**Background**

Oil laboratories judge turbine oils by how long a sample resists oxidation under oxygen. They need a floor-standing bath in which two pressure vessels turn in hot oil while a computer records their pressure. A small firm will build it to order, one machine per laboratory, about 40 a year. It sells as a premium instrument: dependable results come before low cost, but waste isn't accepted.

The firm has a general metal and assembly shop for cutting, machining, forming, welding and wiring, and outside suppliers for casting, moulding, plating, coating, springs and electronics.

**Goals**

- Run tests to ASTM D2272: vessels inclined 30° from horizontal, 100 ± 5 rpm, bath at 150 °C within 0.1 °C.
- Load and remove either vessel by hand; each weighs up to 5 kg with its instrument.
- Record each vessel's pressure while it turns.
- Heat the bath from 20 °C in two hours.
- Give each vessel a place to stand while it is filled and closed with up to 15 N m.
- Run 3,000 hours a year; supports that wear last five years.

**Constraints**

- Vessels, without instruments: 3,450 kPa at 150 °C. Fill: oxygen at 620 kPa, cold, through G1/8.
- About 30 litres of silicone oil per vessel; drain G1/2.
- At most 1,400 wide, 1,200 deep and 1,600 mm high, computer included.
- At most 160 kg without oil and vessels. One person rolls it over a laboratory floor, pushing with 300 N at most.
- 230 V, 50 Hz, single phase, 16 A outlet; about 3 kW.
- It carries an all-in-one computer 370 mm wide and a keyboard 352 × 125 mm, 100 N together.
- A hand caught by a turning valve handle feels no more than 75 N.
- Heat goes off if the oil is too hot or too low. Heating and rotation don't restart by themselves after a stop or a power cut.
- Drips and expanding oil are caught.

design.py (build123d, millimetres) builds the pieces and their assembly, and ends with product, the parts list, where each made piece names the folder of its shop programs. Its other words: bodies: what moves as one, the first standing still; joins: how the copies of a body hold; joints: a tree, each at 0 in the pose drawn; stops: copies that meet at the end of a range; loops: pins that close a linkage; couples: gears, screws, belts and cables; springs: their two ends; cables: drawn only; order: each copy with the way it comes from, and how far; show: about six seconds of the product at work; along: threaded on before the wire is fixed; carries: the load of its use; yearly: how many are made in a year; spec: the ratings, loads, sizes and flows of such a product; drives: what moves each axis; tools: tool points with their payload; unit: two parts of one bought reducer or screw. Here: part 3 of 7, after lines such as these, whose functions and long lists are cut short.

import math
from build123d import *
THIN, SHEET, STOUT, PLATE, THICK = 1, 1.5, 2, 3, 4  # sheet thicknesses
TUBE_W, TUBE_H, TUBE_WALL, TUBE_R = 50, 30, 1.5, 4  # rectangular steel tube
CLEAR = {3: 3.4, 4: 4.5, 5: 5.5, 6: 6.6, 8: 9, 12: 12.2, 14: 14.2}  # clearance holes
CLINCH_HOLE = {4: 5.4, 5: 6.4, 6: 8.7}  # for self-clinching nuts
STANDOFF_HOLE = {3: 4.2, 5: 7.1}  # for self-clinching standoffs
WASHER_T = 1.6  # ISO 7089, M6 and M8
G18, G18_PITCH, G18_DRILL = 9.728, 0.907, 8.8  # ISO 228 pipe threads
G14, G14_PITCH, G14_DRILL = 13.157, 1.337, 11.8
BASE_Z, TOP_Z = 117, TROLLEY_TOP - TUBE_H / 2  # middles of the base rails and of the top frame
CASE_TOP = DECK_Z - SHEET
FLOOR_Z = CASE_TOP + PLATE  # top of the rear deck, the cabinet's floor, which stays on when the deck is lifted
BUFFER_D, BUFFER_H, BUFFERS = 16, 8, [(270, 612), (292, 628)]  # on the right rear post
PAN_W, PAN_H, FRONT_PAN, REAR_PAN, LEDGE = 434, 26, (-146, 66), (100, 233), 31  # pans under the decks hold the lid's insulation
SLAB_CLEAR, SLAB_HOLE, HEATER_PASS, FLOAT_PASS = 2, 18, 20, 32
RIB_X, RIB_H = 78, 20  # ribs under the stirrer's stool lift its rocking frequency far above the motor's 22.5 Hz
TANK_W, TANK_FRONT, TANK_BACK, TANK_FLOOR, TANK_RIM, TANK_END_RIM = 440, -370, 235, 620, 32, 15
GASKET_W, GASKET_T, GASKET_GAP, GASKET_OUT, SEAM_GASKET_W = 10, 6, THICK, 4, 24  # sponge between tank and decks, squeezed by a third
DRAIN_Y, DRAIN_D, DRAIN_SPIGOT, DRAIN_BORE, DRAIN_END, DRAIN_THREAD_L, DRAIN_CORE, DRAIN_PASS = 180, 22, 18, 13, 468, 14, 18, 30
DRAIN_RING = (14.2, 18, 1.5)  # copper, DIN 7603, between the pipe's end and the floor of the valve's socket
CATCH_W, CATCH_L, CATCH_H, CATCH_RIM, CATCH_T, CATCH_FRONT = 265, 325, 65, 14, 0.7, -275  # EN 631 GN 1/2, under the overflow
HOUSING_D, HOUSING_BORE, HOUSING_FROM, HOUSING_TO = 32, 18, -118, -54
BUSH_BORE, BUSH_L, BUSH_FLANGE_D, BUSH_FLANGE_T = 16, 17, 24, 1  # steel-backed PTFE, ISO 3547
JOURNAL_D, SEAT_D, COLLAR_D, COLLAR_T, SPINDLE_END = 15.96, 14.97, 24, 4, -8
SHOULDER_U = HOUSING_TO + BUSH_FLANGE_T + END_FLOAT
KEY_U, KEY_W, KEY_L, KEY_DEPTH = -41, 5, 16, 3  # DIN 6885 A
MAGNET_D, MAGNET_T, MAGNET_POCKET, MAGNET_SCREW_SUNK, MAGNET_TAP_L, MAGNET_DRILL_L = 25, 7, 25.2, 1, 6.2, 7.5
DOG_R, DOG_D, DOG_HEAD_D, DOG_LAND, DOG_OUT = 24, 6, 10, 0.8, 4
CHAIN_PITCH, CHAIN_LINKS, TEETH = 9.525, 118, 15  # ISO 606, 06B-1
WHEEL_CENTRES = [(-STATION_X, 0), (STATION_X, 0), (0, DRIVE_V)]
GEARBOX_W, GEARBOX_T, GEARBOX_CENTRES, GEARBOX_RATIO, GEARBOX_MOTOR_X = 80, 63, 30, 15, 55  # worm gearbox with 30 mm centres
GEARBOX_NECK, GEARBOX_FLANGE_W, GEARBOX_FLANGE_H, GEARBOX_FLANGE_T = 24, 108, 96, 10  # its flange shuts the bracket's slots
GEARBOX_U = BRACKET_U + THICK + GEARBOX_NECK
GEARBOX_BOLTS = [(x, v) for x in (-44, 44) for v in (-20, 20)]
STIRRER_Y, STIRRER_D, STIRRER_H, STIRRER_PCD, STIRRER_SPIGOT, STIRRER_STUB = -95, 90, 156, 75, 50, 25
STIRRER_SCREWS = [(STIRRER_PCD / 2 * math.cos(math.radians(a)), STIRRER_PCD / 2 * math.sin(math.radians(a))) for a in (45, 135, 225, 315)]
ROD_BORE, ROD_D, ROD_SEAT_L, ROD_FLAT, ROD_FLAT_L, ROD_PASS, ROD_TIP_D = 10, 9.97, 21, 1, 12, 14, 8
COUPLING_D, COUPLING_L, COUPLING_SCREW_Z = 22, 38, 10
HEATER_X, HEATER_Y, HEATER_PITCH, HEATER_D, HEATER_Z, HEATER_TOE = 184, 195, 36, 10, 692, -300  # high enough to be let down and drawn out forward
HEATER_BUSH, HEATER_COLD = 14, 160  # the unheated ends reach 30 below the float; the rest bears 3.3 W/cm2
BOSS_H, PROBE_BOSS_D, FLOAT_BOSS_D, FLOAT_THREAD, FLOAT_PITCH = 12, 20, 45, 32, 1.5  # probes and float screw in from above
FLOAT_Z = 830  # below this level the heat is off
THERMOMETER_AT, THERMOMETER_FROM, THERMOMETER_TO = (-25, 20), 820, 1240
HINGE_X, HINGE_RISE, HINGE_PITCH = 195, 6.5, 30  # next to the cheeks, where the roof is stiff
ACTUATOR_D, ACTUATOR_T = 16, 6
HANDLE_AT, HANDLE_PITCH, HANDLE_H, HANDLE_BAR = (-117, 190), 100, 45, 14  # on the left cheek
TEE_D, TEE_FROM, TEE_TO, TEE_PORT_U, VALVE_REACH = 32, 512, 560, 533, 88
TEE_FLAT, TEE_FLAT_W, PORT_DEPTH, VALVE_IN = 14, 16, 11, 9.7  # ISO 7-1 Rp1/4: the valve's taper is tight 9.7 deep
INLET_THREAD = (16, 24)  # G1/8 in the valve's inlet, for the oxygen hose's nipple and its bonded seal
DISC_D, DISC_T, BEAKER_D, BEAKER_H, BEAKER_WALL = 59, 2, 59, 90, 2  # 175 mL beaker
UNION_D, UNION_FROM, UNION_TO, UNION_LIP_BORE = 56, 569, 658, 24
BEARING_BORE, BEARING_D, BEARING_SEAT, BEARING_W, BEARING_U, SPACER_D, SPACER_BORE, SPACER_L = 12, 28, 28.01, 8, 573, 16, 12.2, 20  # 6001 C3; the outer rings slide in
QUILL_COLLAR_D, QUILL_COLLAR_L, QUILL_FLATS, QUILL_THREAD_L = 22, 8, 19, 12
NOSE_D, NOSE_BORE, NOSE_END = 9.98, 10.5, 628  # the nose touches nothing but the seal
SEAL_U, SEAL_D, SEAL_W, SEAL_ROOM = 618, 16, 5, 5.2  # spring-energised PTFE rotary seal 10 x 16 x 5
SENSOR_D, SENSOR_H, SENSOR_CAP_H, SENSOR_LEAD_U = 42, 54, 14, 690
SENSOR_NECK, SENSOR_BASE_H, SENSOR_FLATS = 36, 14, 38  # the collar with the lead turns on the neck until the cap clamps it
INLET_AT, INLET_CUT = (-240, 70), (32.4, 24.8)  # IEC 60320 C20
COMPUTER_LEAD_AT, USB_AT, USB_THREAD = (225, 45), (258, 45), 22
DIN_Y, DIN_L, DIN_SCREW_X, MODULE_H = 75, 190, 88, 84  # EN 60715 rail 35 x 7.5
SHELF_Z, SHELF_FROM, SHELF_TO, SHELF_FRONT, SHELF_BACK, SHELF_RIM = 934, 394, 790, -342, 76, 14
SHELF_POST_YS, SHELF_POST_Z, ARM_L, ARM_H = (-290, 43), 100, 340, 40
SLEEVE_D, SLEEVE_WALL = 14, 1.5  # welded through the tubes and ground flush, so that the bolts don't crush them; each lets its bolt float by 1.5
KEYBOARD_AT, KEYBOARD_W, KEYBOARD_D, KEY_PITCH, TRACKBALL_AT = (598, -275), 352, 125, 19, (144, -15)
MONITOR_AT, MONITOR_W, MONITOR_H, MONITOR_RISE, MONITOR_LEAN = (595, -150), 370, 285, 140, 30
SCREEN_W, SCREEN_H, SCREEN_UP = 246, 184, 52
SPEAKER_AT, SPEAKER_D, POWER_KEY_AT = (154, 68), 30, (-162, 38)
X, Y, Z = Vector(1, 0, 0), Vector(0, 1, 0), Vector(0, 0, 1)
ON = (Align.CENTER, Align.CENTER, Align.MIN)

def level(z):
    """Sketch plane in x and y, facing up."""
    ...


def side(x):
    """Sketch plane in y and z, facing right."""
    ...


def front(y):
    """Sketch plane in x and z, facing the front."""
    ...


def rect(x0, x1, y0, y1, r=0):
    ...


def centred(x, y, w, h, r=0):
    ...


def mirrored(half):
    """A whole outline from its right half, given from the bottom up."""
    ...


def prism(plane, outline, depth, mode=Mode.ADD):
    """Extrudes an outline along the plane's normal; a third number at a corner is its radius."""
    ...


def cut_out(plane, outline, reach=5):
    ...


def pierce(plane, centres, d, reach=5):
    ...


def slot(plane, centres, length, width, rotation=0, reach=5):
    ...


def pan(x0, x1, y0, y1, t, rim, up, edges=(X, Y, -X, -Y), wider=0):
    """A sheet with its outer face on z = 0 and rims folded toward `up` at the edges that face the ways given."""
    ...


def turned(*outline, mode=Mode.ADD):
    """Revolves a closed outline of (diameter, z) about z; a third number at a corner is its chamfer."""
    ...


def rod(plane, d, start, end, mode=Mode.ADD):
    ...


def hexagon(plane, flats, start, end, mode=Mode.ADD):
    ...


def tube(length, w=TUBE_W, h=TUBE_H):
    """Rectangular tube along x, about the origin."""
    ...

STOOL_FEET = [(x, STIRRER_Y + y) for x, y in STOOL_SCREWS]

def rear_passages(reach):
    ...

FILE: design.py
# ================================================================ Computer shelf: welded, then powder coated
SHELF_POST_L = SHELF_Z - SHEET - SHELF_POST_Z
SHELF_POST_HOLES = [z - SHELF_POST_Z - SHELF_POST_L / 2 for z in (BASE_Z, TOP_Z)]


def make_shelf_post():
    """Lies along x, its foot toward -x."""
    with BuildPart() as post:
        tube(SHELF_POST_L)
        pierce(Plane.XY, [(x, 0) for x in SHELF_POST_HOLES], SLEEVE_D, TUBE_H)
    return post.part


def sleeve(length, d=SLEEVE_D, wall=SLEEVE_WALL):
    with BuildPart() as spacer:
        rod(Plane.XY, d, 0, length)
        rod(Plane.XY, d - 2 * wall, 0, length, Mode.SUBTRACT)
    return spacer.part


def make_post_sleeve():
    return sleeve(TUBE_H)


def make_rail_sleeve():
    return sleeve(TUBE_W)


def make_shelf_arm():
    with BuildPart() as arm:
        tube(ARM_L, TUBE_H, ARM_H)
    return arm.part


def make_shelf():
    with BuildPart() as shelf:
        pan(SHELF_FROM, SHELF_TO, SHELF_FRONT, SHELF_BACK, SHEET, SHELF_RIM, -Z, wider=1)
    return shelf.part


# ================================================================ Standard parts
BUTTON_HEADS = {4: (7.6, 2.2, 2.5), 5: (9.5, 2.75, 3)}  # ISO 7380: head, height, key
CAP_HEADS = {3: (5.5, 3, 2.5), 4: (7, 4, 3), 5: (8.5, 5, 4), 6: (10, 6, 5)}  # ISO 4762
SUNK_HEADS = {4: (8.96, 2.5), 5: (11.2, 3)}  # ISO 10642: head, key
HEX_HEADS = {6: (10, 4), 8: (13, 5.3)}  # ISO 4017
NUTS = {4: (7, 3.2), 6: (10, 5.2), 8: (13, 6.8), 12: (18, 6), 14: (21, 7)}  # ISO 4032; M12 x 1 and M14 x 1: ISO 4035
WASHERS = {3: (3.2, 7, 0.5), 4: (4.3, 12, 1), 6: (6.4, 12, WASHER_T), 8: (8.4, 16, WASHER_T)}  # ISO 7089; M4: ISO 7093
THICK_WASHERS = {4: (4.3, 12, 1.6), 5: (5.3, 15, 2), 6: (6.4, 17, 3)}  # DIN 7349
SPRING_WASHER = (6.8, 11.8, 1.6)  # DIN 127 B, M6
CLINCH_BODIES = {4: (7.9, 2), 5: (8.7, 2), 6: (11, 4)}


def make_button_screw(m, length):
    d, h, key = BUTTON_HEADS[m]
    with BuildPart() as screw:
        with BuildSketch(Plane.XZ):
            with BuildLine():
                Polyline((0.25 * d, h), (0, h), (0, -length), (m / 2, -length), (m / 2, 0), (d / 2, 0), (d / 2, 0.15 * h))
                RadiusArc((d / 2, 0.15 * h), (0.25 * d, h), -0.6 * d)
            make_face()
        revolve(axis=Axis.Z)
        hexagon(Plane.XY, key, 0.4 * h, h, Mode.SUBTRACT)
    return screw.part


def make_cap_screw(m, length):
    d, h, key = CAP_HEADS[m]
    with BuildPart() as screw:
        turned((0, -length), (m, -length, 0.1 * m), (m, 0), (d, 0), (d, h, 0.1 * m), (0, h))
        hexagon(Plane.XY, key, 0.45 * h, h, Mode.SUBTRACT)
    return screw.part


def make_countersunk_screw(m, length):
    d, key = SUNK_HEADS[m]
    with BuildPart() as screw:
        turned((0, -length), (m, -length, 0.1 * m), (m, (m - d) / 2), (d, 0), (0, 0))
        hexagon(Plane.XY, key, -0.4 * m, 0, Mode.SUBTRACT)
    return screw.part


def make_hex_bolt(m, length):
    with BuildPart() as bolt:
        turned((0, -length), (m, -length, 0.6), (m, 0), (0, 0))
        hexagon(Plane.XY, HEX_HEADS[m][0], 0, HEX_HEADS[m][1])
    return bolt.part


def make_set_screw(m, length):
    with BuildPart() as screw:
        turned((0, -length), (m, -length, 0.6), (m, 0), (0, 0))
        hexagon(Plane.XY, m / 2, -3, 0, Mode.SUBTRACT)
    return screw.part


def make_nut(m, nylon=0):
    flats, h = NUTS[m]
    with BuildPart() as nut:
        hexagon(Plane.XY, flats, 0, h)
        rod(Plane.XY, flats - 1, 0, h + nylon)
        rod(Plane.XY, m, 0, h + nylon, Mode.SUBTRACT)
    return nut.part


def make_washer(m, sizes=WASHERS):
    bore, d, t = sizes[m]
    with BuildPart() as washer:
        rod(Plane.XY, d, 0, t)
        Hole(bore / 2)
    return washer.part


def make_spring_washer():
    """Pressed flat under its nut; it stands twice as high when free."""
    bore, d, t = SPRING_WASHER
    with BuildPart() as washer:
        rod(Plane.XY, d, 0, t)
        Hole(bore / 2)
        with Locations(Location((d / 2, 0, t / 2), (30, 0, 0))):  # the slanting split
            Box(d / 2, 0.4, 4 * t, mode=Mode.SUBTRACT)
    return washer.part


def make_buffer():
    """Self-adhesive; it sticks on at z = 0."""
    with BuildPart() as buffer:
        turned((0, -BUFFER_H), (BUFFER_D - 2.6, -BUFFER_H), (BUFFER_D, 0), (0, 0))
    return buffer.part


def make_clinch_nut(m):
    d, h = CLINCH_BODIES[m]
    with BuildPart() as nut:
        turned((m, -0.9), (CLINCH_HOLE[m], -0.9), (CLINCH_HOLE[m], 0), (d, 0), (d, h), (m, h))
    return nut.part


def make_standoff(m, length):
    with BuildPart() as standoff:
        turned((m, 0), (STANDOFF_HOLE[m], 0), (STANDOFF_HOLE[m], length), (m, length))
    return standoff.part


def make_dowel(length):
    with BuildPart() as pin:
        turned((0, 0), (DOG_D, 0, 0.6), (DOG_D, length, 0.6), (0, length))
    return pin.part


def make_o_ring(bore, cord):
    with BuildPart() as ring:
        Torus((bore + cord) / 2, cord / 2)
    return ring.part


def make_inner_ring():
    with BuildPart() as ring:
        turned((BEARING_BORE, 0), (17.1, 0), (17.1, BEARING_W), (BEARING_BORE, BEARING_W))
    return ring.part


def make_outer_ring():
    """With its balls and shields."""
    with BuildPart() as ring:
        turned((17.3, 0.3), (23, 0.3), (23, 0), (BEARING_D, 0), (BEARING_D, BEARING_W), (23, BEARING_W), (23, BEARING_W - 0.3), (17.3, BEARING_W - 0.3))
    return ring.part


def make_bush():
    """Rolled steel strip, lined with bronze and PTFE; its flange lies on z = 0."""
    foot = BUSH_FLANGE_T - BUSH_L
    with BuildPart() as bush:
        turned((BUSH_BORE, foot), (HOUSING_BORE, foot, 0.3), (HOUSING_BORE, 0), (BUSH_FLANGE_D, 0), (BUSH_FLANGE_D, BUSH_FLANGE_T), (BUSH_BORE, BUSH_FLANGE_T, 0.5))
    return bush.part


def make_rotary_seal():
    bore, d = NOSE_D - 0.4, SEAL_D + 0.4
    with BuildPart() as seal:
        turned((bore + 0.6, 0), (d - 0.6, 0), (d, SEAL_W - 1), (d, SEAL_W), (d - 1.4, SEAL_W), (d - 1.4, 2), (bore + 1.4, 2), (bore + 1.4, SEAL_W), (bore, SEAL_W),
               (bore, SEAL_W - 1))
    return seal.part


def make_drain_ring():
    bore, d, t = DRAIN_RING
    with BuildPart() as ring:
        rod(Plane.XY, d, 0, t)
        Hole(bore / 2)
    return ring.part


def make_cable_gland():
    """M12 x 1.5; it bears on the panel at z = 0 and grips its lead"""
    with BuildPart() as gland:
        turned((7, -8), (12, -8), (12, 5.5), (16.8, 5.5), (16.8, 16), (12, 22), (7, 22))
        hexagon(Plane.XY, 15, 0, 3.5)
        rod(Plane.XY, 7, 0, 3.5, Mode.SUBTRACT)
    return gland.part


def make_gland_locknut():
    with BuildPart() as nut:
        hexagon(Plane.XY, 18, 0, 5)
        Hole(6)
    return nut.part


def make_magnet():
    sink, seat = SUNK_HEADS[4][0], -MAGNET_SCREW_SUNK
    with BuildPart() as magnet:
        turned((CLEAR[4], -MAGNET_T), (MAGNET_D, -MAGNET_T, 0.5), (MAGNET_D, 0), (sink + 0.2, 0), (sink + 0.2, seat + 0.1), (CLEAR[4], seat - (sink - CLEAR[4]) / 2))
    return magnet.part


# ================================================================ Bought units
def make_wool(w, d, h, pipes=(), notch=0):
    """A slab of mineral wool, bought cut to size"""
    with BuildPart() as slab:
        Box(w, d, h, align=ON)
        if pipes:
            pierce(Plane.XY, pipes, DRAIN_PASS, h)
        if notch:  # for the hood switch
            cut_out(Plane.XZ, rect(-w / 2, notch - w / 2, h - notch, h), d)
    return slab.part


def make_catch_pan():
    """Its rim lies on z = 0"""
    with BuildPart() as catch:
        prism(Plane.XY, centred(0, 0, CATCH_W, CATCH_L, 20), CATCH_T)
        for wall, mode in ((0, Mode.ADD), (CATCH_T, Mode.SUBTRACT)):
            with BuildSketch(level(CATCH_T)) as mouth:
                RectangleRounded(CATCH_W - 2 * (CATCH_RIM + wall), CATCH_L - 2 * (CATCH_RIM + wall), 30 - wall)
            extrude(mouth.sketch, wall - CATCH_H, taper=5, mode=mode)
    return catch.part


def lid_slab(near, far):
    """Cellular glass, which takes up no oil, bought cut to shape"""
    w = PAN_W / 2 - SLAB_CLEAR
    prism(Plane.XY, rect(-w, w, near + SLAB_CLEAR, far - SLAB_CLEAR), PAN_H - THIN)


def make_front_slab():
    with BuildPart() as slab:
        lid_slab(*FRONT_PAN)
        pierce(Plane.XY, [(0, STIRRER_Y), THERMOMETER_AT], SLAB_HOLE, PAN_H)
        pierce(level(PAN_H), STOOL_FEET, CLEAR[12], 10)
        for way in (-1, 1):  # for the ribs
            cut_out(level(PAN_H), centred(way * RIB_X, sum(FRONT_PAN) / 2, 2 * SHEET, PAN_W), RIB_H + SHEET)
    return slab.part


def make_rear_slab():
    with BuildPart() as slab:
        lid_slab(*REAR_PAN)
        rear_passages(PAN_H)
    return slab.part


def make_seam_gasket():
    with BuildPart() as gasket:
        Box(TANK_W + 2 * GASKET_OUT, SEAM_GASKET_W, GASKET_T, align=ON)
    return gasket.part


WORM = side(0).shift_origin((0, GEARBOX_CENTRES, GEARBOX_T / 2))  # the worm's axis in the gearbox


def make_gearbox_case():
    """Its neck runs from z = 0 down to the output flange; y is v."""
    w, flange = GEARBOX_W / 2, level(-GEARBOX_NECK)
    with BuildPart() as case:
        prism(flange, centred(0, 0, GEARBOX_FLANGE_W, GEARBOX_FLANGE_H, 10), GEARBOX_FLANGE_T)
        rod(flange, 56, 0, GEARBOX_NECK)
        prism(Plane.XY, rect(-w, w, -w, GEARBOX_CENTRES + 27, 8), GEARBOX_T)
        rod(WORM, 50, w, GEARBOX_MOTOR_X)
        rod(WORM, IEC_MOTOR_P, GEARBOX_MOTOR_X - 8, GEARBOX_MOTOR_X)
        rod(WORM, IEC_MOTOR_N, GEARBOX_MOTOR_X - IEC_MOTOR_T, GEARBOX_MOTOR_X, Mode.SUBTRACT)
        rod(WORM, 20, -24, 24, Mode.SUBTRACT)
        rod(WORM, IEC_MOTOR_D + 0.1, -34, GEARBOX_MOTOR_X, Mode.SUBTRACT)
        rod(level(GEARBOX_T / 2), 44, -8.1, 8.1, Mode.SUBTRACT)
        rod(Plane.XY, SPROCKET_BORE + 0.05, -GEARBOX_NECK, GEARBOX_T - 6, Mode.SUBTRACT)
        pierce(flange, GEARBOX_BOLTS, 6, GEARBOX_FLANGE_T)
    return case.part


def make_gearbox_wheel():
    face = GEARBOX_U
    with BuildPart() as wheel:
        rod(level(GEARBOX_T / 2), 41, -8, 8)
        turned((0, SHOULDER_U - face - 2), (SEAT_D, SHOULDER_U - face - 2, 1), (SEAT_D, GEARBOX_T - 7), (0, GEARBOX_T - 7))
        with BuildSketch(side(0)):  # its key
            with Locations((0, KEY_U - face)):
                SlotOverall(KEY_L, KEY_W, 90)
        extrude(amount=SPROCKET_BORE / 2 - KEY_DEPTH + KEY_W)
    return wheel.part


def make_motor_rotor():
    """With its fan, and the worm on its shaft; in the motor's coordinates."""
    fan = -IEC_MOTOR_LB + 0.2 * IEC_MOTOR_AC
    with BuildPart() as rotor:
        rod(Plane.XY, IEC_MOTOR_D, fan, GEARBOX_MOTOR_X + 33)
        rod(level(GEARBOX_MOTOR_X), 18, -20, 20)
        with Locations((0, 0, fan)):
            Cylinder(IEC_MOTOR_AC * 0.1, IEC_MOTOR_AC * 0.16)
            with PolarLocations(IEC_MOTOR_AC * 0.22, 7):
                Box(IEC_MOTOR_AC * 0.28, 3, IEC_MOTOR_AC * 0.16)
    return rotor.part


STIRRER_BOX_X, STIRRER_BOX_Z = -STIRRER_D / 2 - 14, 50  # outer face and foot of the terminal box


def make_stirrer_motor():
    """Its flange lies on z = 0, its shaft points down."""
    d, cowl = STIRRER_D, STIRRER_H - 34
    with BuildPart() as motor:
        turned((0, -2.5), (STIRRER_SPIGOT, -2.5, 0.5), (STIRRER_SPIGOT, 0), (d, 0), (d, 16), (d - 3, 16), (d - 3, cowl), (d, cowl), (d, STIRRER_H), (0, STIRRER_H))
        fillet(motor.edges().sort_by(Axis.Z)[-1], 9)
        turned((0, STIRRER_H), (60, STIRRER_H), (60, STIRRER_H + 4, 1), (0, STIRRER_H + 4))  # end cap
        for ring in (44, 28, 12):  # air grille
            turned((ring, STIRRER_H + 2), (ring + 8, STIRRER_H + 2), (ring + 8, STIRRER_H + 4), (ring, STIRRER_H + 4), mode=Mode.SUBTRACT)
        for z in (cowl - 16, cowl - 8):  # seams of the end shield
            turned((d - 5, z), (d - 3, z), (d - 3, z + 1.5), (d - 5, z + 1.5), mode=Mode.SUBTRACT)
        prism(side(STIRRER_BOX_X), rect(-26, 26, STIRRER_BOX_Z, cowl - 4, 5), 26)
        rod(Plane.XY, ROD_BORE + 0.05, -3, cowl, Mode.SUBTRACT)
        rod(Plane.XY, 45, 29.9, 100.1, Mode.SUBTRACT)
        pierce(Plane.XY, STIRRER_SCREWS, 5, 12)
    return motor.part


def make_stirrer_rotor():
    with BuildPart() as rotor:
        rod(Plane.XY, ROD_D, -STIRRER_STUB, STIRRER_H - 36)
        rod(Plane.XY, 44, 30, 100)
        cut_out(front(ROD_BORE / 2), rect(-ROD_D, ROD_D, -STIRRER_STUB, COUPLING_SCREW_Z + ROD_FLAT_L / 2 - STIRRER_STUB), ROD_FLAT)
    return rotor.part


def make_stirrer_plug():
    with BuildPart() as plug:
        prism(side(STIRRER_BOX_X), rect(-13, 13, STIRRER_BOX_Z + 14, STIRRER_BOX_Z + 62, 5), -16)
        with Locations((STIRRER_BOX_X - 8, 0, STIRRER_BOX_Z + 62)):
            Cylinder(5, 12, align=ON)
            with Locations((0, 0, 12)):
                Cylinder(7, 12, align=ON)
    return plug.part


def make_heater():
    """A hairpin bent to an L; its collars lie under the deck at z = 0."""
    half, low, toe, r = HEATER_PITCH / 2, HEATER_Z - CASE_TOP, HEATER_TOE - HEATER_Y, 25
    with BuildPart() as heater:
        for x in (-half, half):
            leg = Plane.XY.shift_origin((x, 0, 0))
            rod(leg, HEATER_D, low + r, 22)
            rod(leg, 18, -4, 0)
            rod(leg, HEATER_BUSH, 0, 14)
            rod(leg, 4, 22, 32)
            with BuildSketch(leg.offset(low + r)) as section:
                Circle(HEATER_D / 2)
            revolve(section.sketch, Axis((0, -r, low + r), -X), 90)
            rod(Plane((x, 0, low), X, -Y), HEATER_D, r, -toe - half)
        with BuildSketch(Plane((half, toe + half, low), X, -Y)) as section:
            Circle(HEATER_D / 2)
        revolve(section.sketch, Axis((0, toe + half, 0), -Z), 180)
    return heater.part


def make_probe():
    """Its hexagon lies on the boss at z = 0."""
    with BuildPart() as probe:
        turned((0, -170), (6, -170, 1), (6, -12), (12, -12), (12, 0), (8, 0), (8, 30), (0, 30))
        hexagon(Plane.XY, 17, 0, 8)
    return probe.part


def make_float_switch():
    """Its hexagon lies on the boss at z = 0."""
    mid = FLOAT_Z - FLOOR_Z - BOSS_H
    with BuildPart() as switch:
        turned((0, mid - 36), (8, mid - 36), (8, mid - 14), (28, mid - 14, 6), (28, mid + 14, 6), (8, mid + 14), (8, -BOSS_H), (FLOAT_THREAD, -BOSS_H, 1),
               (FLOAT_THREAD, 0), (12, 0), (12, 18), (0, 18))
        hexagon(Plane.XY, 36, 0, 8)
    return switch.part


def make_proximity_switch():
    """It senses at z = 0."""
    with BuildPart() as switch:
        turned((0, -50), (10, -50), (10, -42), (12, -42), (12, 0, 0.5), (0, 0))
    return switch.part


def make_hood_magnet():
    """The hood switch's coded actuator; its stud stands on z = 0."""
    with BuildPart() as magnet:
        turned((0, -ACTUATOR_T), (ACTUATOR_D, -ACTUATOR_T, 0.5), (ACTUATOR_D, 0), (4, 0), (4, 10, 0.4), (0, 10))
    return magnet.part

def make_handle():
    """Stands on z = 0."""
    out, inside = (HANDLE_PITCH + HANDLE_BAR) / 2, (HANDLE_PITCH - HANDLE_BAR) / 2
    with BuildPart() as handle:
        prism(front(HANDLE_BAR / 2), [(-out, 0), (-inside, 0), (-inside, HANDLE_H - HANDLE_BAR, 8), (inside, HANDLE_H - HANDLE_BAR, 8), (inside, 0), (out, 0),
                                      (out, HANDLE_H, 22), (-out, HANDLE_H, 22)], HANDLE_BAR)
        fillet([edge for edge in handle.edges() if edge.center().Z > 1 and abs(edge.center().Y) > 1], 4)
        pierce(Plane.XY, [(-HANDLE_PITCH / 2, 0), (HANDLE_PITCH / 2, 0)], 5, 12)
    return handle.part


def make_thermometer():
    with BuildPart() as glass:
        turned((0, THERMOMETER_FROM), (8, THERMOMETER_FROM, 2), (8, THERMOMETER_TO, 2), (0, THERMOMETER_TO))
    return glass.part


def make_drain_cock():
    with BuildPart() as cock:
        turned((4, -34), (7, -34), (7, -24), (11, -24), (11, 0), (G18, 0), (G18, 8, 0.6), (4, 8))
        hexagon(Plane.XY, 13, -6, 0)
        rod(Plane.XY, 4, -34, 8, Mode.SUBTRACT)
        rod(Plane((0, 0, -15), X, -Y), 6, 4, 12)
        prism(front(-12), rect(-12, 12, -18, -12, 2), 3)
    return cock.part


def make_beaker():
    inside = BEAKER_D - 2 * BEAKER_WALL
    with BuildPart() as beaker:
        turned((0, 0), (BEAKER_D, 0, 2), (BEAKER_D, BEAKER_H), (inside, BEAKER_H), (inside, BEAKER_WALL, 1), (0, BEAKER_WALL))
    return beaker.part


def make_needle_valve():
    """Its R1/4 thread enters the tee at z = 0."""
    with BuildPart() as valve:
        turned((4, -VALVE_IN), (G14, -VALVE_IN, 0.8), (G14, 2), (12, 2), (12, 26), (26, 26, 3), (26, 56, 2), (6, 56), (6, 36), (4, 34))
        hexagon(Plane.XY, 16, 2, 9)
        rod(Plane.XY, 4, 0, 10, Mode.SUBTRACT)
        inlet = Plane((0, 0, 40), Z, X)  # for the oxygen hose
        rod(inlet, 15, 10, INLET_THREAD[1])
        rod(inlet, G18, *INLET_THREAD, Mode.SUBTRACT)
        rod(inlet, 3, 0, INLET_THREAD[1], Mode.SUBTRACT)
    return valve.part


def make_valve_knob():
    reach = VALVE_REACH - TEE_FLAT
    with BuildPart() as knob:
        turned((0, 33), (2, 33), (4.2, 34.2), (4.2, 44), (6, 44), (6, reach - 14), (32, reach - 14, 2), (32, reach, 3), (0, reach))
        with Locations((0, 0, reach - 7)):
            with PolarLocations(18, 8):
                Cylinder(3.5, 14, mode=Mode.SUBTRACT)
    return knob.part


def make_sensor():
    """Stands on the head at z = 0."""
    with BuildPart() as sensor:
        turned((4, -QUILL_THREAD_L), (G14, -QUILL_THREAD_L, 0.8), (G14, 0), (SENSOR_D, 0, 2), (SENSOR_D, SENSOR_BASE_H), (SENSOR_NECK, SENSOR_BASE_H),
               (SENSOR_NECK, SENSOR_H + 8), (0, SENSOR_H + 8), (0, 2), (4, 2))
        for way in (-1, 1):  # spanner flats
            prism(Plane.XY, rect(way * SENSOR_FLATS / 2, way * SENSOR_D, -SENSOR_D, SENSOR_D), SENSOR_BASE_H - 3, Mode.SUBTRACT)
    return sensor.part


def make_sensor_collar():
    """Wherever the threads have tightened, its outlet is turned over the stay pin, and so points down the window's slot."""
    with BuildPart() as collar:
        rod(Plane.XY, SENSOR_D, SENSOR_BASE_H, SENSOR_H)
        rod(Plane.XY, SENSOR_NECK + 0.1, SENSOR_BASE_H, SENSOR_H, Mode.SUBTRACT)
        rod(Plane((0, 0, SENSOR_LEAD_U - UNION_TO), X, -Y), 10, SENSOR_D / 2 - 2, SENSOR_D / 2 + 7)
    return collar.part


def make_sensor_cap():
    with BuildPart() as cap:
        turned((0, SENSOR_H + 9), (SENSOR_NECK, SENSOR_H + 9), (SENSOR_NECK, SENSOR_H), (SENSOR_D, SENSOR_H), (SENSOR_D, SENSOR_H + SENSOR_CAP_H), (0, SENSOR_H + SENSOR_CAP_H))
        fillet(cap.edges().sort_by(Axis.Z)[-1], 4)
    return cap.part


def make_panel_device(rise):
    """A 12 mm lamp or push button with two solder tags; the panel's face is z = 0."""
    with BuildPart() as device:
        turned((0, -22), (10, -22), (10, -16), (12, -16), (12, 0), (15, 0), (15, 2, 0.7), (10, 2), (10, 2 + rise), (0, 2 + rise))
        fillet(device.edges().sort_by(Axis.Z)[-1], 1.5)
        for x in (-2, 2):
            prism(level(-22), centred(x, 0, 0.8, 2.8), -6)
    return device.part


def make_mains_inlet():
    """IEC 60320 C20; it snaps into the panel, whose outer face is z = 0."""
    w, h = INLET_CUT[0] / 2 - 0.1, INLET_CUT[1] / 2 - 0.1
    with BuildPart() as inlet:
        prism(Plane.XY, rect(-w - 2, w + 2, -h - 2, h + 2, 2), 3)
        prism(Plane.XY, rect(-w, w, -h, h), -22)
        prism(front(5), mirrored([(w, -10), (w + 0.6, -SHEET), (w, -SHEET)]), 10)  # barbs
        prism(level(3), rect(1.6 - w, w - 1.6, 1.6 - h, h - 1.6, 3), -21, Mode.SUBTRACT)
        for x, y in ((-6.5, -4), (6.5, -4), (0, 4)):
            prism(level(-3), centred(x, y, 5, 2), -28)
    return inlet.part


def make_usb_socket():
    """A socket on each side of the panel, whose outer face is z = 0."""
    with BuildPart() as socket:
        turned((0, -24), (19, -24), (19, -12), (USB_THREAD, -12), (USB_THREAD, 0), (26, 0), (26, 3, 1), (0, 3))
        for z in (-24, 3):
            cut_out(level(z), centred(0, 0, 12.5, 5.1), 9)
    return socket.part


def make_usb_nut():
    with BuildPart() as nut:
        hexagon(Plane.XY, 26, 0, 4)
        Hole(USB_THREAD / 2)
    return nut.part


def make_din_rail(length, hole):
    with BuildPart() as rail:
        prism(side(-length / 2), mirrored([(13.5, 0), (13.5, 6.5), (17.5, 6.5), (17.5, 7.5), (12.5, 7.5), (12.5, 1)]), length)
        pierce(Plane.XY, [(-DIN_SCREW_X, 0), (DIN_SCREW_X, 0)], hole)
    return rail.part


def make_din_module(width, poles, nose=68):
    """Switchgear to DIN 43880 that clips on the rail, whose back is z = 0."""
    h, shoulder = MODULE_H / 2, 47
    with BuildPart() as module:
        prism(side(-width / 2), mirrored([(17.6, 7.5), (17.6, 6.45), (17, 6.45), (17.6, 3), (h, 3), (h, shoulder), (22.5, shoulder), (22.5, nose)]), width)
        with Locations((0, 0, shoulder)):
            with GridLocations(width / poles, 2 * h - 18, poles, 2):  # terminal screws
                Cylinder(min(3, 0.35 * width / poles), 8, mode=Mode.SUBTRACT)
    return module.part


MONITOR_FACE = Plane((0, 0, MONITOR_RISE), X, (0, -math.cos(math.radians(MONITOR_LEAN)), math.sin(math.radians(MONITOR_LEAN))))
SCREEN = centred(0, SCREEN_UP + SCREEN_H / 2, SCREEN_W, SCREEN_H)


def make_monitor():
    """The computer is built into the head. The origin lies on the shelf, under the head's lower edge."""
    w = MONITOR_W / 2
    with BuildPart() as monitor:
        prism(MONITOR_FACE, rect(-w, w, 0, MONITOR_H, 8), -28)
        fillet(monitor.faces().sort_by(Axis(MONITOR_FACE.origin, MONITOR_FACE.z_dir))[-1].edges(), 4)
        with BuildSketch(MONITOR_FACE.offset(-28)):
            with Locations((0, MONITOR_H / 2)):
                RectangleRounded(MONITOR_W - 40, MONITOR_H - 40, 20)
        extrude(amount=-32, taper=25)
        prism(side(-146), [(-15, 0), (190, 0), (190, 21, 4), (5, 21, 10), (-15, 12, 3)], 292)
        for way in (-1, 1):  # columns
            prism(side(way * 72), [(125, 21), (190, 21), (190, 150), (160, 225, 15), (105, 225), (105, 200), (130, 150)], way * 37)
        prism(side(-72), rect(160, 180, 21, 180), 144)
        prism(MONITOR_FACE, SCREEN, -6, Mode.SUBTRACT)
        pierce(MONITOR_FACE, [(way * SPEAKER_AT[0], SPEAKER_AT[1]) for way in (-1, 1)], SPEAKER_D, 1)
        slot(MONITOR_FACE, [POWER_KEY_AT], 22, 10, reach=3)
    return monitor.part


def make_monitor_screen():
    with BuildPart() as screen:
        prism(MONITOR_FACE.offset(-6), SCREEN, 2)
    return screen.part


KEY_BED = Plane((0, 0, 16), X, (0, -math.sin(math.radians(4)), math.cos(math.radians(4))))


def make_keyboard():
    w, d = KEYBOARD_W / 2, KEYBOARD_D / 2
    with BuildPart() as keyboard:
        prism(Plane.XY, rect(-w, w, -d, d, 6), 25)
        split(bisect_by=KEY_BED, keep=Keep.BOTTOM)
        with BuildSketch(KEY_BED):
            with Locations((-28, 3)):
                with GridLocations(KEY_PITCH, KEY_PITCH, 15, 4):
                    Rectangle(16, 16)
            with Locations((-28, 48)):
                with GridLocations(15.8, 0, 18, 1):
                    Rectangle(13, 10)
            with Locations((-28, 3 - 2.5 * KEY_PITCH)):
                Rectangle(5 * KEY_PITCH - 3, 16)
                with Locations(*[(way * k * KEY_PITCH, 0) for way in (-1, 1) for k in range(3, 8)]):
                    Rectangle(16, 16)
            with Locations(*[(TRACKBALL_AT[0] + way * 12, TRACKBALL_AT[1] - 28) for way in (-1, 1)]):
                Rectangle(20, 12)
        extrude(amount=5)
        with Locations(KEY_BED.location * Pos(*TRACKBALL_AT, -3)):
            Sphere(11, mode=Mode.SUBTRACT)
    return keyboard.part


def make_trackball():
    with BuildPart() as ball:
        with Locations(KEY_BED.location * Pos(*TRACKBALL_AT, -3)):
            Sphere(11)
    return ball.part


# ---------------------------------------------------------------- Swivel castor 75 x 25 with brake
STEM_CASTOR_D = 75  # wheel diameter
STEM_CASTOR_W = 25  # tread width
STEM_CASTOR_H = 100  # height from the floor to the head's top
STEM_CASTOR_OFF = 30  # axle's distance from the swivel axis
STEM_CASTOR_HEAD = 44  # swivel head diameter
STEM_CASTOR_CUP = 5  # height of the head's fixed cup
STEM_CASTOR_T = 2.5  # sheet thickness of the fork
STEM_CASTOR_KING = 12  # diameter of the king pin
STEM_CASTOR_STEM = 12  # stem diameter, 0 for a bolt hole
STEM_CASTOR_STEML = 25  # stem length above the head, 0 for a bolt hole
STEM_CASTOR_PITCH = 1.75  # thread pitch, 0 for a plain stem or a bolt hole
STEM_CASTOR_HOLE = 0  # bolt hole through the head, 0 for a stem
STEM_CASTOR_HUB = 29  # room between the fork's legs, the hub's length
STEM_CASTOR_AXLE = 8  # axle diameter
STEM_CASTOR_BRAKE = 1  # it has a brake pedal
STEM_CASTOR_REACH = 79.5  # farthest reach behind the swivel axis: the wheel or the pedal


def make_stem_castor_head():
    down = (Align.CENTER, Align.CENTER, Align.MAX)
    with BuildPart() as head:
        Cylinder(STEM_CASTOR_HEAD / 2, STEM_CASTOR_CUP, align=down)
        fillet(head.edges().sort_by(Axis.Z)[-1], STEM_CASTOR_CUP * 0.5)
        Cylinder(STEM_CASTOR_KING / 2, STEM_CASTOR_CUP + STEM_CASTOR_T + 2.4, align=down)
        with Locations((0, 0, -STEM_CASTOR_CUP - STEM_CASTOR_T - 0.4)):
            Cylinder(STEM_CASTOR_KING / 2 + 2.5, 2, align=down)  # the king pin's riveted end, under the fork
        if STEM_CASTOR_HOLE:
            Cylinder(STEM_CASTOR_HOLE / 2, 3 * STEM_CASTOR_H, mode=Mode.SUBTRACT)
        else:
            Cylinder(STEM_CASTOR_STEM / 2, STEM_CASTOR_STEML, align=(Align.CENTER, Align.CENTER, Align.MIN))
            chamfer(head.edges().sort_by(Axis.Z)[-1], 1)
            if not STEM_CASTOR_PITCH:  # groove of the spring ring
                with Locations((0, 0, STEM_CASTOR_STEML * 0.7)):
                    Torus(STEM_CASTOR_STEM / 2 + 0.4, 1, mode=Mode.SUBTRACT)
    return head.part


def make_stem_castor_fork():
    top = -STEM_CASTOR_CUP - 0.2
    axle = STEM_CASTOR_D / 2 - STEM_CASTOR_H
    with BuildPart() as fork:
        with BuildSketch(Plane.XY.offset(top)):
            Circle(STEM_CASTOR_HEAD / 2)
            Rectangle(STEM_CASTOR_HEAD * 0.7, STEM_CASTOR_HUB + 2 * STEM_CASTOR_T)
        extrude(amount=-STEM_CASTOR_T)
        for s in (-1, 1):  # the legs trail back to the axle
            with BuildSketch(Plane.XZ.offset(s * (STEM_CASTOR_HUB + STEM_CASTOR_T) / 2)):
                with Locations((0, top - STEM_CASTOR_T / 2)):
                    Rectangle(STEM_CASTOR_HEAD * 0.7, STEM_CASTOR_T)
                with Locations((STEM_CASTOR_OFF, axle)):
                    Circle(STEM_CASTOR_AXLE * 1.3)
                make_hull()
            extrude(amount=STEM_CASTOR_T / 2, both=True)
        if STEM_CASTOR_BRAKE:
            with BuildSketch(Plane.XZ):
                with Locations((STEM_CASTOR_OFF, axle)):
                    Circle(STEM_CASTOR_D / 2 + 4.5)
                    Circle(STEM_CASTOR_D / 2 + 2, mode=Mode.SUBTRACT)
                    with Locations((0, STEM_CASTOR_D / 2)):
                        Rectangle(STEM_CASTOR_D * 0.54, STEM_CASTOR_D * 0.3, mode=Mode.INTERSECT)
                with Locations((STEM_CASTOR_REACH, axle + STEM_CASTOR_D * 0.42 + 1.5)):
                    Rectangle(STEM_CASTOR_REACH - STEM_CASTOR_OFF - STEM_CASTOR_D * 0.25, 3, align=(Align.MAX, Align.MIN))
            extrude(amount=STEM_CASTOR_HUB / 2, both=True)
        with Locations(Location((STEM_CASTOR_OFF, 0, axle), (90, 0, 0))):
            Cylinder(STEM_CASTOR_AXLE / 2, STEM_CASTOR_HUB + 2 * STEM_CASTOR_T)
            Cylinder(STEM_CASTOR_AXLE * 0.85, STEM_CASTOR_HUB + 2 * STEM_CASTOR_T + STEM_CASTOR_AXLE * 0.8)  # axle heads
            Cylinder(STEM_CASTOR_AXLE * 0.85, STEM_CASTOR_HUB, mode=Mode.SUBTRACT)
            Cylinder(STEM_CASTOR_AXLE / 2, STEM_CASTOR_HUB)
        Cylinder(STEM_CASTOR_KING / 2 + 0.1, 2 * (STEM_CASTOR_CUP + STEM_CASTOR_T + 0.2), mode=Mode.SUBTRACT)
    return fork.part


def make_stem_castor_wheel():
    with BuildPart() as wheel:
        with Locations(Location((STEM_CASTOR_OFF, 0, STEM_CASTOR_D / 2 - STEM_CASTOR_H), (90, 0, 0))):
            Cylinder(STEM_CASTOR_D / 2, STEM_CASTOR_W)
            fillet(wheel.edges().filter_by(GeomType.CIRCLE), STEM_CASTOR_W * 0.2)
            Cylinder(STEM_CASTOR_D * 0.37, STEM_CASTOR_W, mode=Mode.SUBTRACT)
            Cylinder(STEM_CASTOR_D * 0.37, STEM_CASTOR_W * 0.5)  # the wheel's web, set in from the tread
            Cylinder(STEM_CASTOR_AXLE * 1.15, STEM_CASTOR_HUB - 0.4)
            Cylinder(STEM_CASTOR_AXLE / 2 + 0.1, STEM_CASTOR_HUB, mode=Mode.SUBTRACT)
    return wheel.part


# ---------------------------------------------------------------- Torque hinge 50 x 50
TORQUE_HINGE_L = 50  # length along the pin
TORQUE_HINGE_W = 50  # width, open flat
TORQUE_HINGE_T = 6  # leaf thickness
TORQUE_HINGE_PIN = 6  # pin diameter
TORQUE_HINGE_SPLIT = 31  # length of the fixed leaf's barrel
TORQUE_HINGE_HOLE = 5.3  # screw hole
TORQUE_HINGE_SINK = 10.6  # countersink diameter


def torque_hinge_leaf(way, low, high):
    """Lies on z = 0; its barrel reaches from low to high along y."""
    inner, barrel = HINGE_RISE + 0.3, Plane((0, 0, HINGE_RISE), X, Y)
    with BuildPart() as leaf:
        prism(Plane.XY, [(way * inner, -TORQUE_HINGE_L / 2), (way * TORQUE_HINGE_W / 2, -TORQUE_HINGE_L / 2, 3), (way * TORQUE_HINGE_W / 2, TORQUE_HINGE_L / 2, 3),
                         (way * inner, TORQUE_HINGE_L / 2)], TORQUE_HINGE_T)
        prism(Plane.XY, rect(0, way * inner, low, high), TORQUE_HINGE_T)
        rod(barrel, 2 * HINGE_RISE, low, high)
        rod(barrel, TORQUE_HINGE_PIN + 0.04, low, high, Mode.SUBTRACT)
        with Locations(*[(way * HINGE_PITCH / 2, v * HINGE_PITCH / 2, TORQUE_HINGE_T) for v in (-1, 1)]):
            CounterSinkHole(TORQUE_HINGE_HOLE / 2, TORQUE_HINGE_SINK / 2, counter_sink_angle=90)
        if way < 0:  # the fixed leaf holds the pin
            rod(barrel, TORQUE_HINGE_PIN + 0.04, low, high)
            rod(barrel, TORQUE_HINGE_PIN, high, TORQUE_HINGE_L / 2 - 0.5)
    return leaf.part


def make_fixed_leaf():
    return torque_hinge_leaf(-1, -TORQUE_HINGE_L / 2, TORQUE_HINGE_SPLIT - TORQUE_HINGE_L / 2)


def make_moving_leaf():
    return torque_hinge_leaf(1, TORQUE_HINGE_SPLIT - TORQUE_HINGE_L / 2 + 0.2, TORQUE_HINGE_L / 2)


# ---------------------------------------------------------------- Tube plug 40 x 30
TUBE_PLUG_A = 40  # tube outside, longer side or diameter
TUBE_PLUG_B = 30  # tube outside, shorter side or diameter
TUBE_PLUG_ROUND = 0  # 1 for a round tube, 0 for a square or flat one
TUBE_PLUG_R = 4  # corner radius of the tube, outside
TUBE_PLUG_WALL = TUBE_WALL
TUBE_PLUG_CAP = 0  # 1 for a cap over the tube, 0 for a plug inside
TUBE_PLUG_HEAD = 5  # thickness of the end that shows
TUBE_PLUG_DEEP = 13  # depth in the tube, or length over it
TUBE_PLUG_SKIN = 1.6  # wall thickness of the plug's sleeve or of the cap


def tube_plug_helper(inset, z, height):
    """A slice of the tube's outline, set in by inset."""
    with BuildPart() as slice:
        with BuildSketch(Plane.XY.offset(z)):
            if TUBE_PLUG_ROUND:
                Circle(TUBE_PLUG_A / 2 - inset)
            else:
                RectangleRounded(TUBE_PLUG_A - 2 * inset, TUBE_PLUG_B - 2 * inset, max(TUBE_PLUG_R - inset, 0.5))
        extrude(amount=height)
    return slice.part


def make_tube_plug_plug():
    with BuildPart() as plug:
        if TUBE_PLUG_CAP:  # a soft sleeve, closed at the end
            add(tube_plug_helper(-TUBE_PLUG_SKIN, -TUBE_PLUG_DEEP, TUBE_PLUG_DEEP + TUBE_PLUG_HEAD))
            fillet(plug.faces().sort_by(Axis.Z)[-1].edges(), TUBE_PLUG_SKIN * 0.8)
            add(tube_plug_helper(0, -TUBE_PLUG_DEEP, TUBE_PLUG_DEEP), mode=Mode.SUBTRACT)
        else:
            add(tube_plug_helper(0, 0, TUBE_PLUG_HEAD))
            fillet(plug.faces().sort_by(Axis.Z)[-1].edges(), TUBE_PLUG_HEAD * 0.4)
            sleeve = TUBE_PLUG_WALL + 1.2  # the ribs fill the room between sleeve and tube
            add(tube_plug_helper(sleeve, -TUBE_PLUG_DEEP, TUBE_PLUG_DEEP))
            for k in range(4):
                add(tube_plug_helper(TUBE_PLUG_WALL, -TUBE_PLUG_DEEP * (k + 1) / 4.6, 0.9))
            add(tube_plug_helper(sleeve + TUBE_PLUG_SKIN, -TUBE_PLUG_DEEP, TUBE_PLUG_DEEP), mode=Mode.SUBTRACT)
    return plug.part


# ---------------------------------------------------------------- Weld stud M6 x 12, ISO 13918
WELD_STUD_M = 6  # thread, major diameter
WELD_STUD_PITCH = 1  # thread pitch
WELD_STUD_L, EARTH_STUD_L = 12, 16  # length from the sheet, flange included
WELD_STUD_FLANGE = 7.5  # flange diameter
WELD_STUD_H = 1  # flange thickness, 0.7 to 1.4


def make_weld_stud_stud(length=WELD_STUD_L):
    up = (Align.CENTER, Align.CENTER, Align.MIN)
    with BuildPart() as stud:
        Cylinder(WELD_STUD_FLANGE / 2, WELD_STUD_H, align=up)
        chamfer(stud.edges().group_by(Axis.Z)[-1], 0.25 * WELD_STUD_H)
        Cylinder(WELD_STUD_M / 2 - 0.33 * WELD_STUD_PITCH, 2, align=up)  # plain neck, where the rolled thread runs out
        with Locations((0, 0, 2)):
            Cylinder(WELD_STUD_M / 2, length - 2, align=up)  # the thread, at its major diameter
        chamfer(stud.edges().group_by(Axis.Z)[-1], 0.6 * WELD_STUD_PITCH)
    return stud.part


# ---------------------------------------------------------------- Rubber grommet
RUBBER_GROMMET_HOLE = 12  # hole in the panel
RUBBER_GROMMET_BORE = 8  # bore, for the cable
RUBBER_GROMMET_OD = 16  # flange diameter
RUBBER_GROMMET_F = 2  # flange thickness, each side


def make_rubber_grommet_grommet(panel):
    with BuildPart() as grommet:
        with Locations((0, 0, RUBBER_GROMMET_F / 2), (0, 0, -panel - RUBBER_GROMMET_F / 2)):
            Cylinder(RUBBER_GROMMET_OD / 2, RUBBER_GROMMET_F)
        fillet(grommet.edges(), 0.4 * RUBBER_GROMMET_F)
        rod(Plane.XY, RUBBER_GROMMET_HOLE + 0.2, -panel, 0)  # its groove grips the panel
        Hole(RUBBER_GROMMET_BORE / 2)
        fillet(grommet.edges().filter_by(GeomType.CIRCLE).filter_by(lambda e: abs(e.radius - RUBBER_GROMMET_BORE / 2) < 0.01), 0.2 * RUBBER_GROMMET_F)
    return grommet.part


# ---------------------------------------------------------------- Motor, IEC frame 63
IEC_MOTOR_P = 90  # flange diameter
IEC_MOTOR_LA = 10  # flange thickness
IEC_MOTOR_BOLTS = 75  # bolt circle M, four holes at 45 degrees
IEC_MOTOR_HOLE = 5  # thread of the holes in B14, clear hole in B5
IEC_MOTOR_N = 60  # spigot diameter j6
IEC_MOTOR_T = 2.5  # spigot height
IEC_MOTOR_NECK = 90  # diameter behind the flange
IEC_MOTOR_D = 11  # shaft diameter
IEC_MOTOR_AC = 122  # housing diameter over the fins
IEC_MOTOR_LB = 190  # length behind the flange's face
IEC_MOTOR_AD = 104  # axis to the top of the terminal box
IEC_MOTOR_BOX = 80  # terminal box width and length


def make_iec_motor_housing():
    front, back = -0.19 * IEC_MOTOR_AC - IEC_MOTOR_LA, -IEC_MOTOR_LB + 0.4 * IEC_MOTOR_AC  # the finned part
    with BuildPart() as housing:
        with BuildSketch(Plane.XY.offset(front)):
            Circle(IEC_MOTOR_AC * 0.44)
            with PolarLocations(IEC_MOTOR_AC * 0.45, 36):
                Rectangle(IEC_MOTOR_AC * 0.1, IEC_MOTOR_AC * 0.018)
            Circle(IEC_MOTOR_AC / 2, mode=Mode.INTERSECT)
        extrude(amount=back - front)
        with Locations((0, 0, front)):
            Cylinder(IEC_MOTOR_AC * 0.48, IEC_MOTOR_AC * 0.12, align=(Align.CENTER, Align.CENTER, Align.MAX))  # front shield
            Cylinder(IEC_MOTOR_NECK / 2, -front, align=(Align.CENTER, Align.CENTER, Align.MIN))
        with Locations((0, 0, -IEC_MOTOR_LA / 2)):
            Cylinder(IEC_MOTOR_P / 2, IEC_MOTOR_LA)
        with Locations((0, 0, IEC_MOTOR_T / 2)):
            Cylinder(IEC_MOTOR_N / 2, IEC_MOTOR_T)
        with PolarLocations(IEC_MOTOR_BOLTS / 2, 4, 45):
            Cylinder(IEC_MOTOR_HOLE / 2, 2 * IEC_MOTOR_LA, mode=Mode.SUBTRACT)
        with Locations((0, IEC_MOTOR_AD - 1, front - IEC_MOTOR_BOX * 0.62)):
            Box(IEC_MOTOR_BOX, IEC_MOTOR_AD - IEC_MOTOR_AC * 0.4, IEC_MOTOR_BOX, align=(Align.CENTER, Align.MAX, Align.CENTER))  # terminal box
        with Locations((0, IEC_MOTOR_AD - 4, front - IEC_MOTOR_BOX * 0.62)):
            Box(IEC_MOTOR_BOX + 4, 8, IEC_MOTOR_BOX + 4)  # its lid
            with GridLocations(IEC_MOTOR_BOX - 10, 0.1, 2, 1):
                with Locations((0, 4, IEC_MOTOR_BOX / 2 - 5), (0, 4, 5 - IEC_MOTOR_BOX / 2)):
                    Box(6, 2, 6, mode=Mode.SUBTRACT)  # screws, sunk
        with Locations(Location((IEC_MOTOR_BOX / 2, (IEC_MOTOR_AD + IEC_MOTOR_AC / 2) / 2 - 4, front - IEC_MOTOR_BOX * 0.62), (0, 90, 0))):
            Cylinder(IEC_MOTOR_AD * 0.08, 6)  # cable entry, plugged
        Cylinder(IEC_MOTOR_D / 2 + 0.1, 3 * IEC_MOTOR_LB, mode=Mode.SUBTRACT)
    return housing.part


def make_iec_motor_cowl():
    with BuildPart() as cowl:
        with Locations((0, 0, -IEC_MOTOR_LB)):
            Cylinder(IEC_MOTOR_AC / 2, IEC_MOTOR_AC * 0.4, align=(Align.CENTER, Align.CENTER, Align.MIN))
        fillet(cowl.edges().group_by(Axis.Z)[0], IEC_MOTOR_AC * 0.05)
        with Locations((0, 0, 3 - IEC_MOTOR_LB)):
            Cylinder(IEC_MOTOR_AC * 0.47, IEC_MOTOR_AC, align=(Align.CENTER, Align.CENTER, Align.MIN), mode=Mode.SUBTRACT)
        with BuildSketch(Plane.XY.offset(-IEC_MOTOR_LB)):
            for k in (0.36, 0.3, 0.24, 0.18, 0.12):
                Circle(IEC_MOTOR_AC * (k + 0.018))
                Circle(IEC_MOTOR_AC * (k - 0.018), mode=Mode.SUBTRACT)
            with PolarLocations(0, 3):
                Rectangle(IEC_MOTOR_AC, IEC_MOTOR_AC * 0.04, mode=Mode.SUBTRACT)  # spokes
        extrude(amount=4, mode=Mode.SUBTRACT)  # air grille
    return cowl.part


# ---------------------------------------------------------------- Sprocket 06B-1, 15 teeth
SPROCKET_PITCH = 9.525  # chain pitch
SPROCKET_ROLLER = 6.35  # chain roller diameter
SPROCKET_N = 15  # teeth
SPROCKET_T = 5.3  # tooth width
SPROCKET_PCD = 45.81  # pitch diameter
SPROCKET_OD = 49.7  # diameter over the tips
SPROCKET_BORE = 15  # bore
SPROCKET_HUB = 34  # hub diameter
SPROCKET_L = 25  # overall length, teeth and hub
SPROCKET_KEY = 5  # keyway width; 0 for a pilot bore
SPROCKET_KEY_TOP = 9.8  # keyway's floor from the bore's axis
SPROCKET_SCREW = 5  # set screw thread; 0 for a pilot bore


def make_sprocket_sprocket():
    seat, flank = 0.505 * SPROCKET_ROLLER, 0.12 * SPROCKET_ROLLER * (SPROCKET_N + 2)  # radii of a roller's seat and of the tooth's flank
    t = math.radians(70 - 45 / SPROCKET_N)  # half the angle that the seat spans
    side = 0.13 * SPROCKET_PITCH  # the teeth narrow to the tips by this on each face
    root = SPROCKET_OD / 2 - 0.5 * SPROCKET_PITCH
    p = SPROCKET_PCD / 2
    end = (p - seat * math.cos(t), seat * math.sin(t))  # where seat and flank meet
    mid, (fx, fy) = p - seat, (p - (seat + flank) * math.cos(t), (seat + flank) * math.sin(t))  # seat's floor; flank's centre
    far = math.hypot(fx, fy)
    r = min(SPROCKET_OD / 2 + 0.3, far + 0.98 * flank)
    turn = math.atan2(fy, fx) - math.acos((far ** 2 + r ** 2 - flank ** 2) / (2 * far * r))
    tip = (r * math.cos(turn), r * math.sin(turn))  # where the flank leaves the tips' circle
    a = (math.atan2(end[1] - fy, end[0] - fx) + math.atan2(tip[1] - fy, tip[0] - fx)) / 2
    on = (fx + flank * math.cos(a), fy + flank * math.sin(a))
    with BuildPart() as sprocket:
        with BuildSketch(Plane.XZ):
            with BuildLine():  # half the section
                Polyline((0, -SPROCKET_T / 2), (root, -SPROCKET_T / 2), (SPROCKET_OD / 2, side - SPROCKET_T / 2), (SPROCKET_OD / 2, SPROCKET_T / 2 - side), (root, SPROCKET_T / 2), (SPROCKET_HUB / 2, SPROCKET_T / 2), (SPROCKET_HUB / 2, SPROCKET_L - SPROCKET_T / 2), (0, SPROCKET_L - SPROCKET_T / 2), close=True)
            make_face()
        revolve(axis=Axis.Z)
        with BuildSketch(mode=Mode.PRIVATE) as gap:
            with BuildLine():  # between two teeth
                ThreePointArc(end, (mid, 0), (end[0], -end[1]))
                ThreePointArc((end[0], -end[1]), (on[0], -on[1]), (tip[0], -tip[1]))
                Polyline((tip[0], -tip[1]), (r + 1, -tip[1]), (r + 1, tip[1]), tip)
                ThreePointArc(tip, on, end)
            make_face()
        with BuildSketch(Plane.XY.offset(-SPROCKET_T / 2)):
            with PolarLocations(0, SPROCKET_N):
                add(gap.sketch)
        extrude(amount=SPROCKET_T, mode=Mode.SUBTRACT)
        Cylinder(SPROCKET_BORE / 2, 3 * SPROCKET_L, mode=Mode.SUBTRACT)
        if SPROCKET_KEY:
            with Locations((SPROCKET_KEY_TOP / 2, 0, 0)):
                Box(SPROCKET_KEY_TOP, SPROCKET_KEY, 3 * SPROCKET_L, mode=Mode.SUBTRACT)
            with Locations(Location((SPROCKET_HUB / 4, 0, SPROCKET_L / 2), (0, 90, 0)), Location((0, SPROCKET_HUB / 4, SPROCKET_L / 2), (90, 0, 0))):
                Cylinder(SPROCKET_SCREW / 2, SPROCKET_HUB / 2 + 1, mode=Mode.SUBTRACT)  # set screws, one on the key
    return sprocket.part


# ---------------------------------------------------------------- Roller chain 06B-1
ROLLER_CHAIN_ROLLER = 6.35  # roller diameter
ROLLER_CHAIN_B1 = 5.72  # width between the inner plates
ROLLER_CHAIN_B2 = 8.53  # width over an inner link
ROLLER_CHAIN_PIN = 3.28  # pin diameter
ROLLER_CHAIN_PIN_L = 13.5  # pin length: width over the whole chain
ROLLER_CHAIN_H = 8.26  # plate height
ROLLER_CHAIN_PLATES = [[-4.84, 1.05], [4.84, 1.05]]  # outer plates: middle and thickness of each


def chain_pins():
    """The pins in x and v, anticlockwise from under the left sprocket; and the angle of a tooth gap on each sprocket."""
    r, step = CHAIN_PITCH / 2 / math.sin(math.pi / TEETH), 360 / TEETH
    centres = [Vector(*c) for c in WHEEL_CENTRES]
    runs = [b - a for a, b in zip(centres, centres[1:] + centres[:1])]
    pins, gaps, s = [], [], 0  # s: pitches from the start of the run to the next pin
    for k, run in enumerate(runs):
        way, length = run.normalized(), run.length / CHAIN_PITCH
        out, wrap = way.cross(Z), way.get_angle(runs[(k + 1) % 3]) / step
        while s < length:
            pins.append(centres[k] + out * r + way * s * CHAIN_PITCH)
            s += 1
        s -= length
        gaps.append(math.degrees(math.atan2(out.Y, out.X)) + s * step)
        while s < wrap - 0.001:
            pins.append(centres[k] + run + out.rotate(Axis.Z, s * step) * r)
            s += 1
        s -= wrap
    return pins, [gap % step - step for gap in gaps[-1:] + gaps[:-1]]


def roller_chain_helper():
    pins = chain_pins()[0]
    return [Location((p + q) / 2, (0, 0, math.degrees(math.atan2(q.Y - p.Y, q.X - p.X)))) for p, q in zip(pins, pins[1:] + pins[:1])]


def make_chain():
    with BuildPart() as inner:
        with BuildSketch():
            SlotCenterToCenter(CHAIN_PITCH, ROLLER_CHAIN_H)
        extrude(amount=ROLLER_CHAIN_B2 / 2, both=True)
        Box(3 * CHAIN_PITCH, ROLLER_CHAIN_H, ROLLER_CHAIN_B1, mode=Mode.SUBTRACT)  # between the two plates
        with GridLocations(CHAIN_PITCH, 0, 2, 1):
            Cylinder(ROLLER_CHAIN_ROLLER / 2, ROLLER_CHAIN_B1)
            Hole(ROLLER_CHAIN_PIN / 2 + 0.04, ROLLER_CHAIN_PIN_L)
    with BuildPart() as outer:
        for z, thick in ROLLER_CHAIN_PLATES:
            with BuildSketch(Plane.XY.offset(z - thick / 2)):
                SlotCenterToCenter(CHAIN_PITCH, ROLLER_CHAIN_H)
            extrude(amount=thick)
        with GridLocations(CHAIN_PITCH, 0, 2, 1):
            Cylinder(ROLLER_CHAIN_PIN / 2, ROLLER_CHAIN_PIN_L)
    links = inner.part.solid(), outer.part.solid()
    return Part(Compound([links[k % 2].moved(place) for k, place in enumerate(roller_chain_helper())]).wrapped)


# ---------------------------------------------------------------- Parallel key 5 x 5 x 16
PARALLEL_KEY_B = 5  # width
PARALLEL_KEY_H = 5  # height
PARALLEL_KEY_L = 16  # length over the round ends
PARALLEL_KEY_CHAMFER = 0.3  # chamfer of the long edges
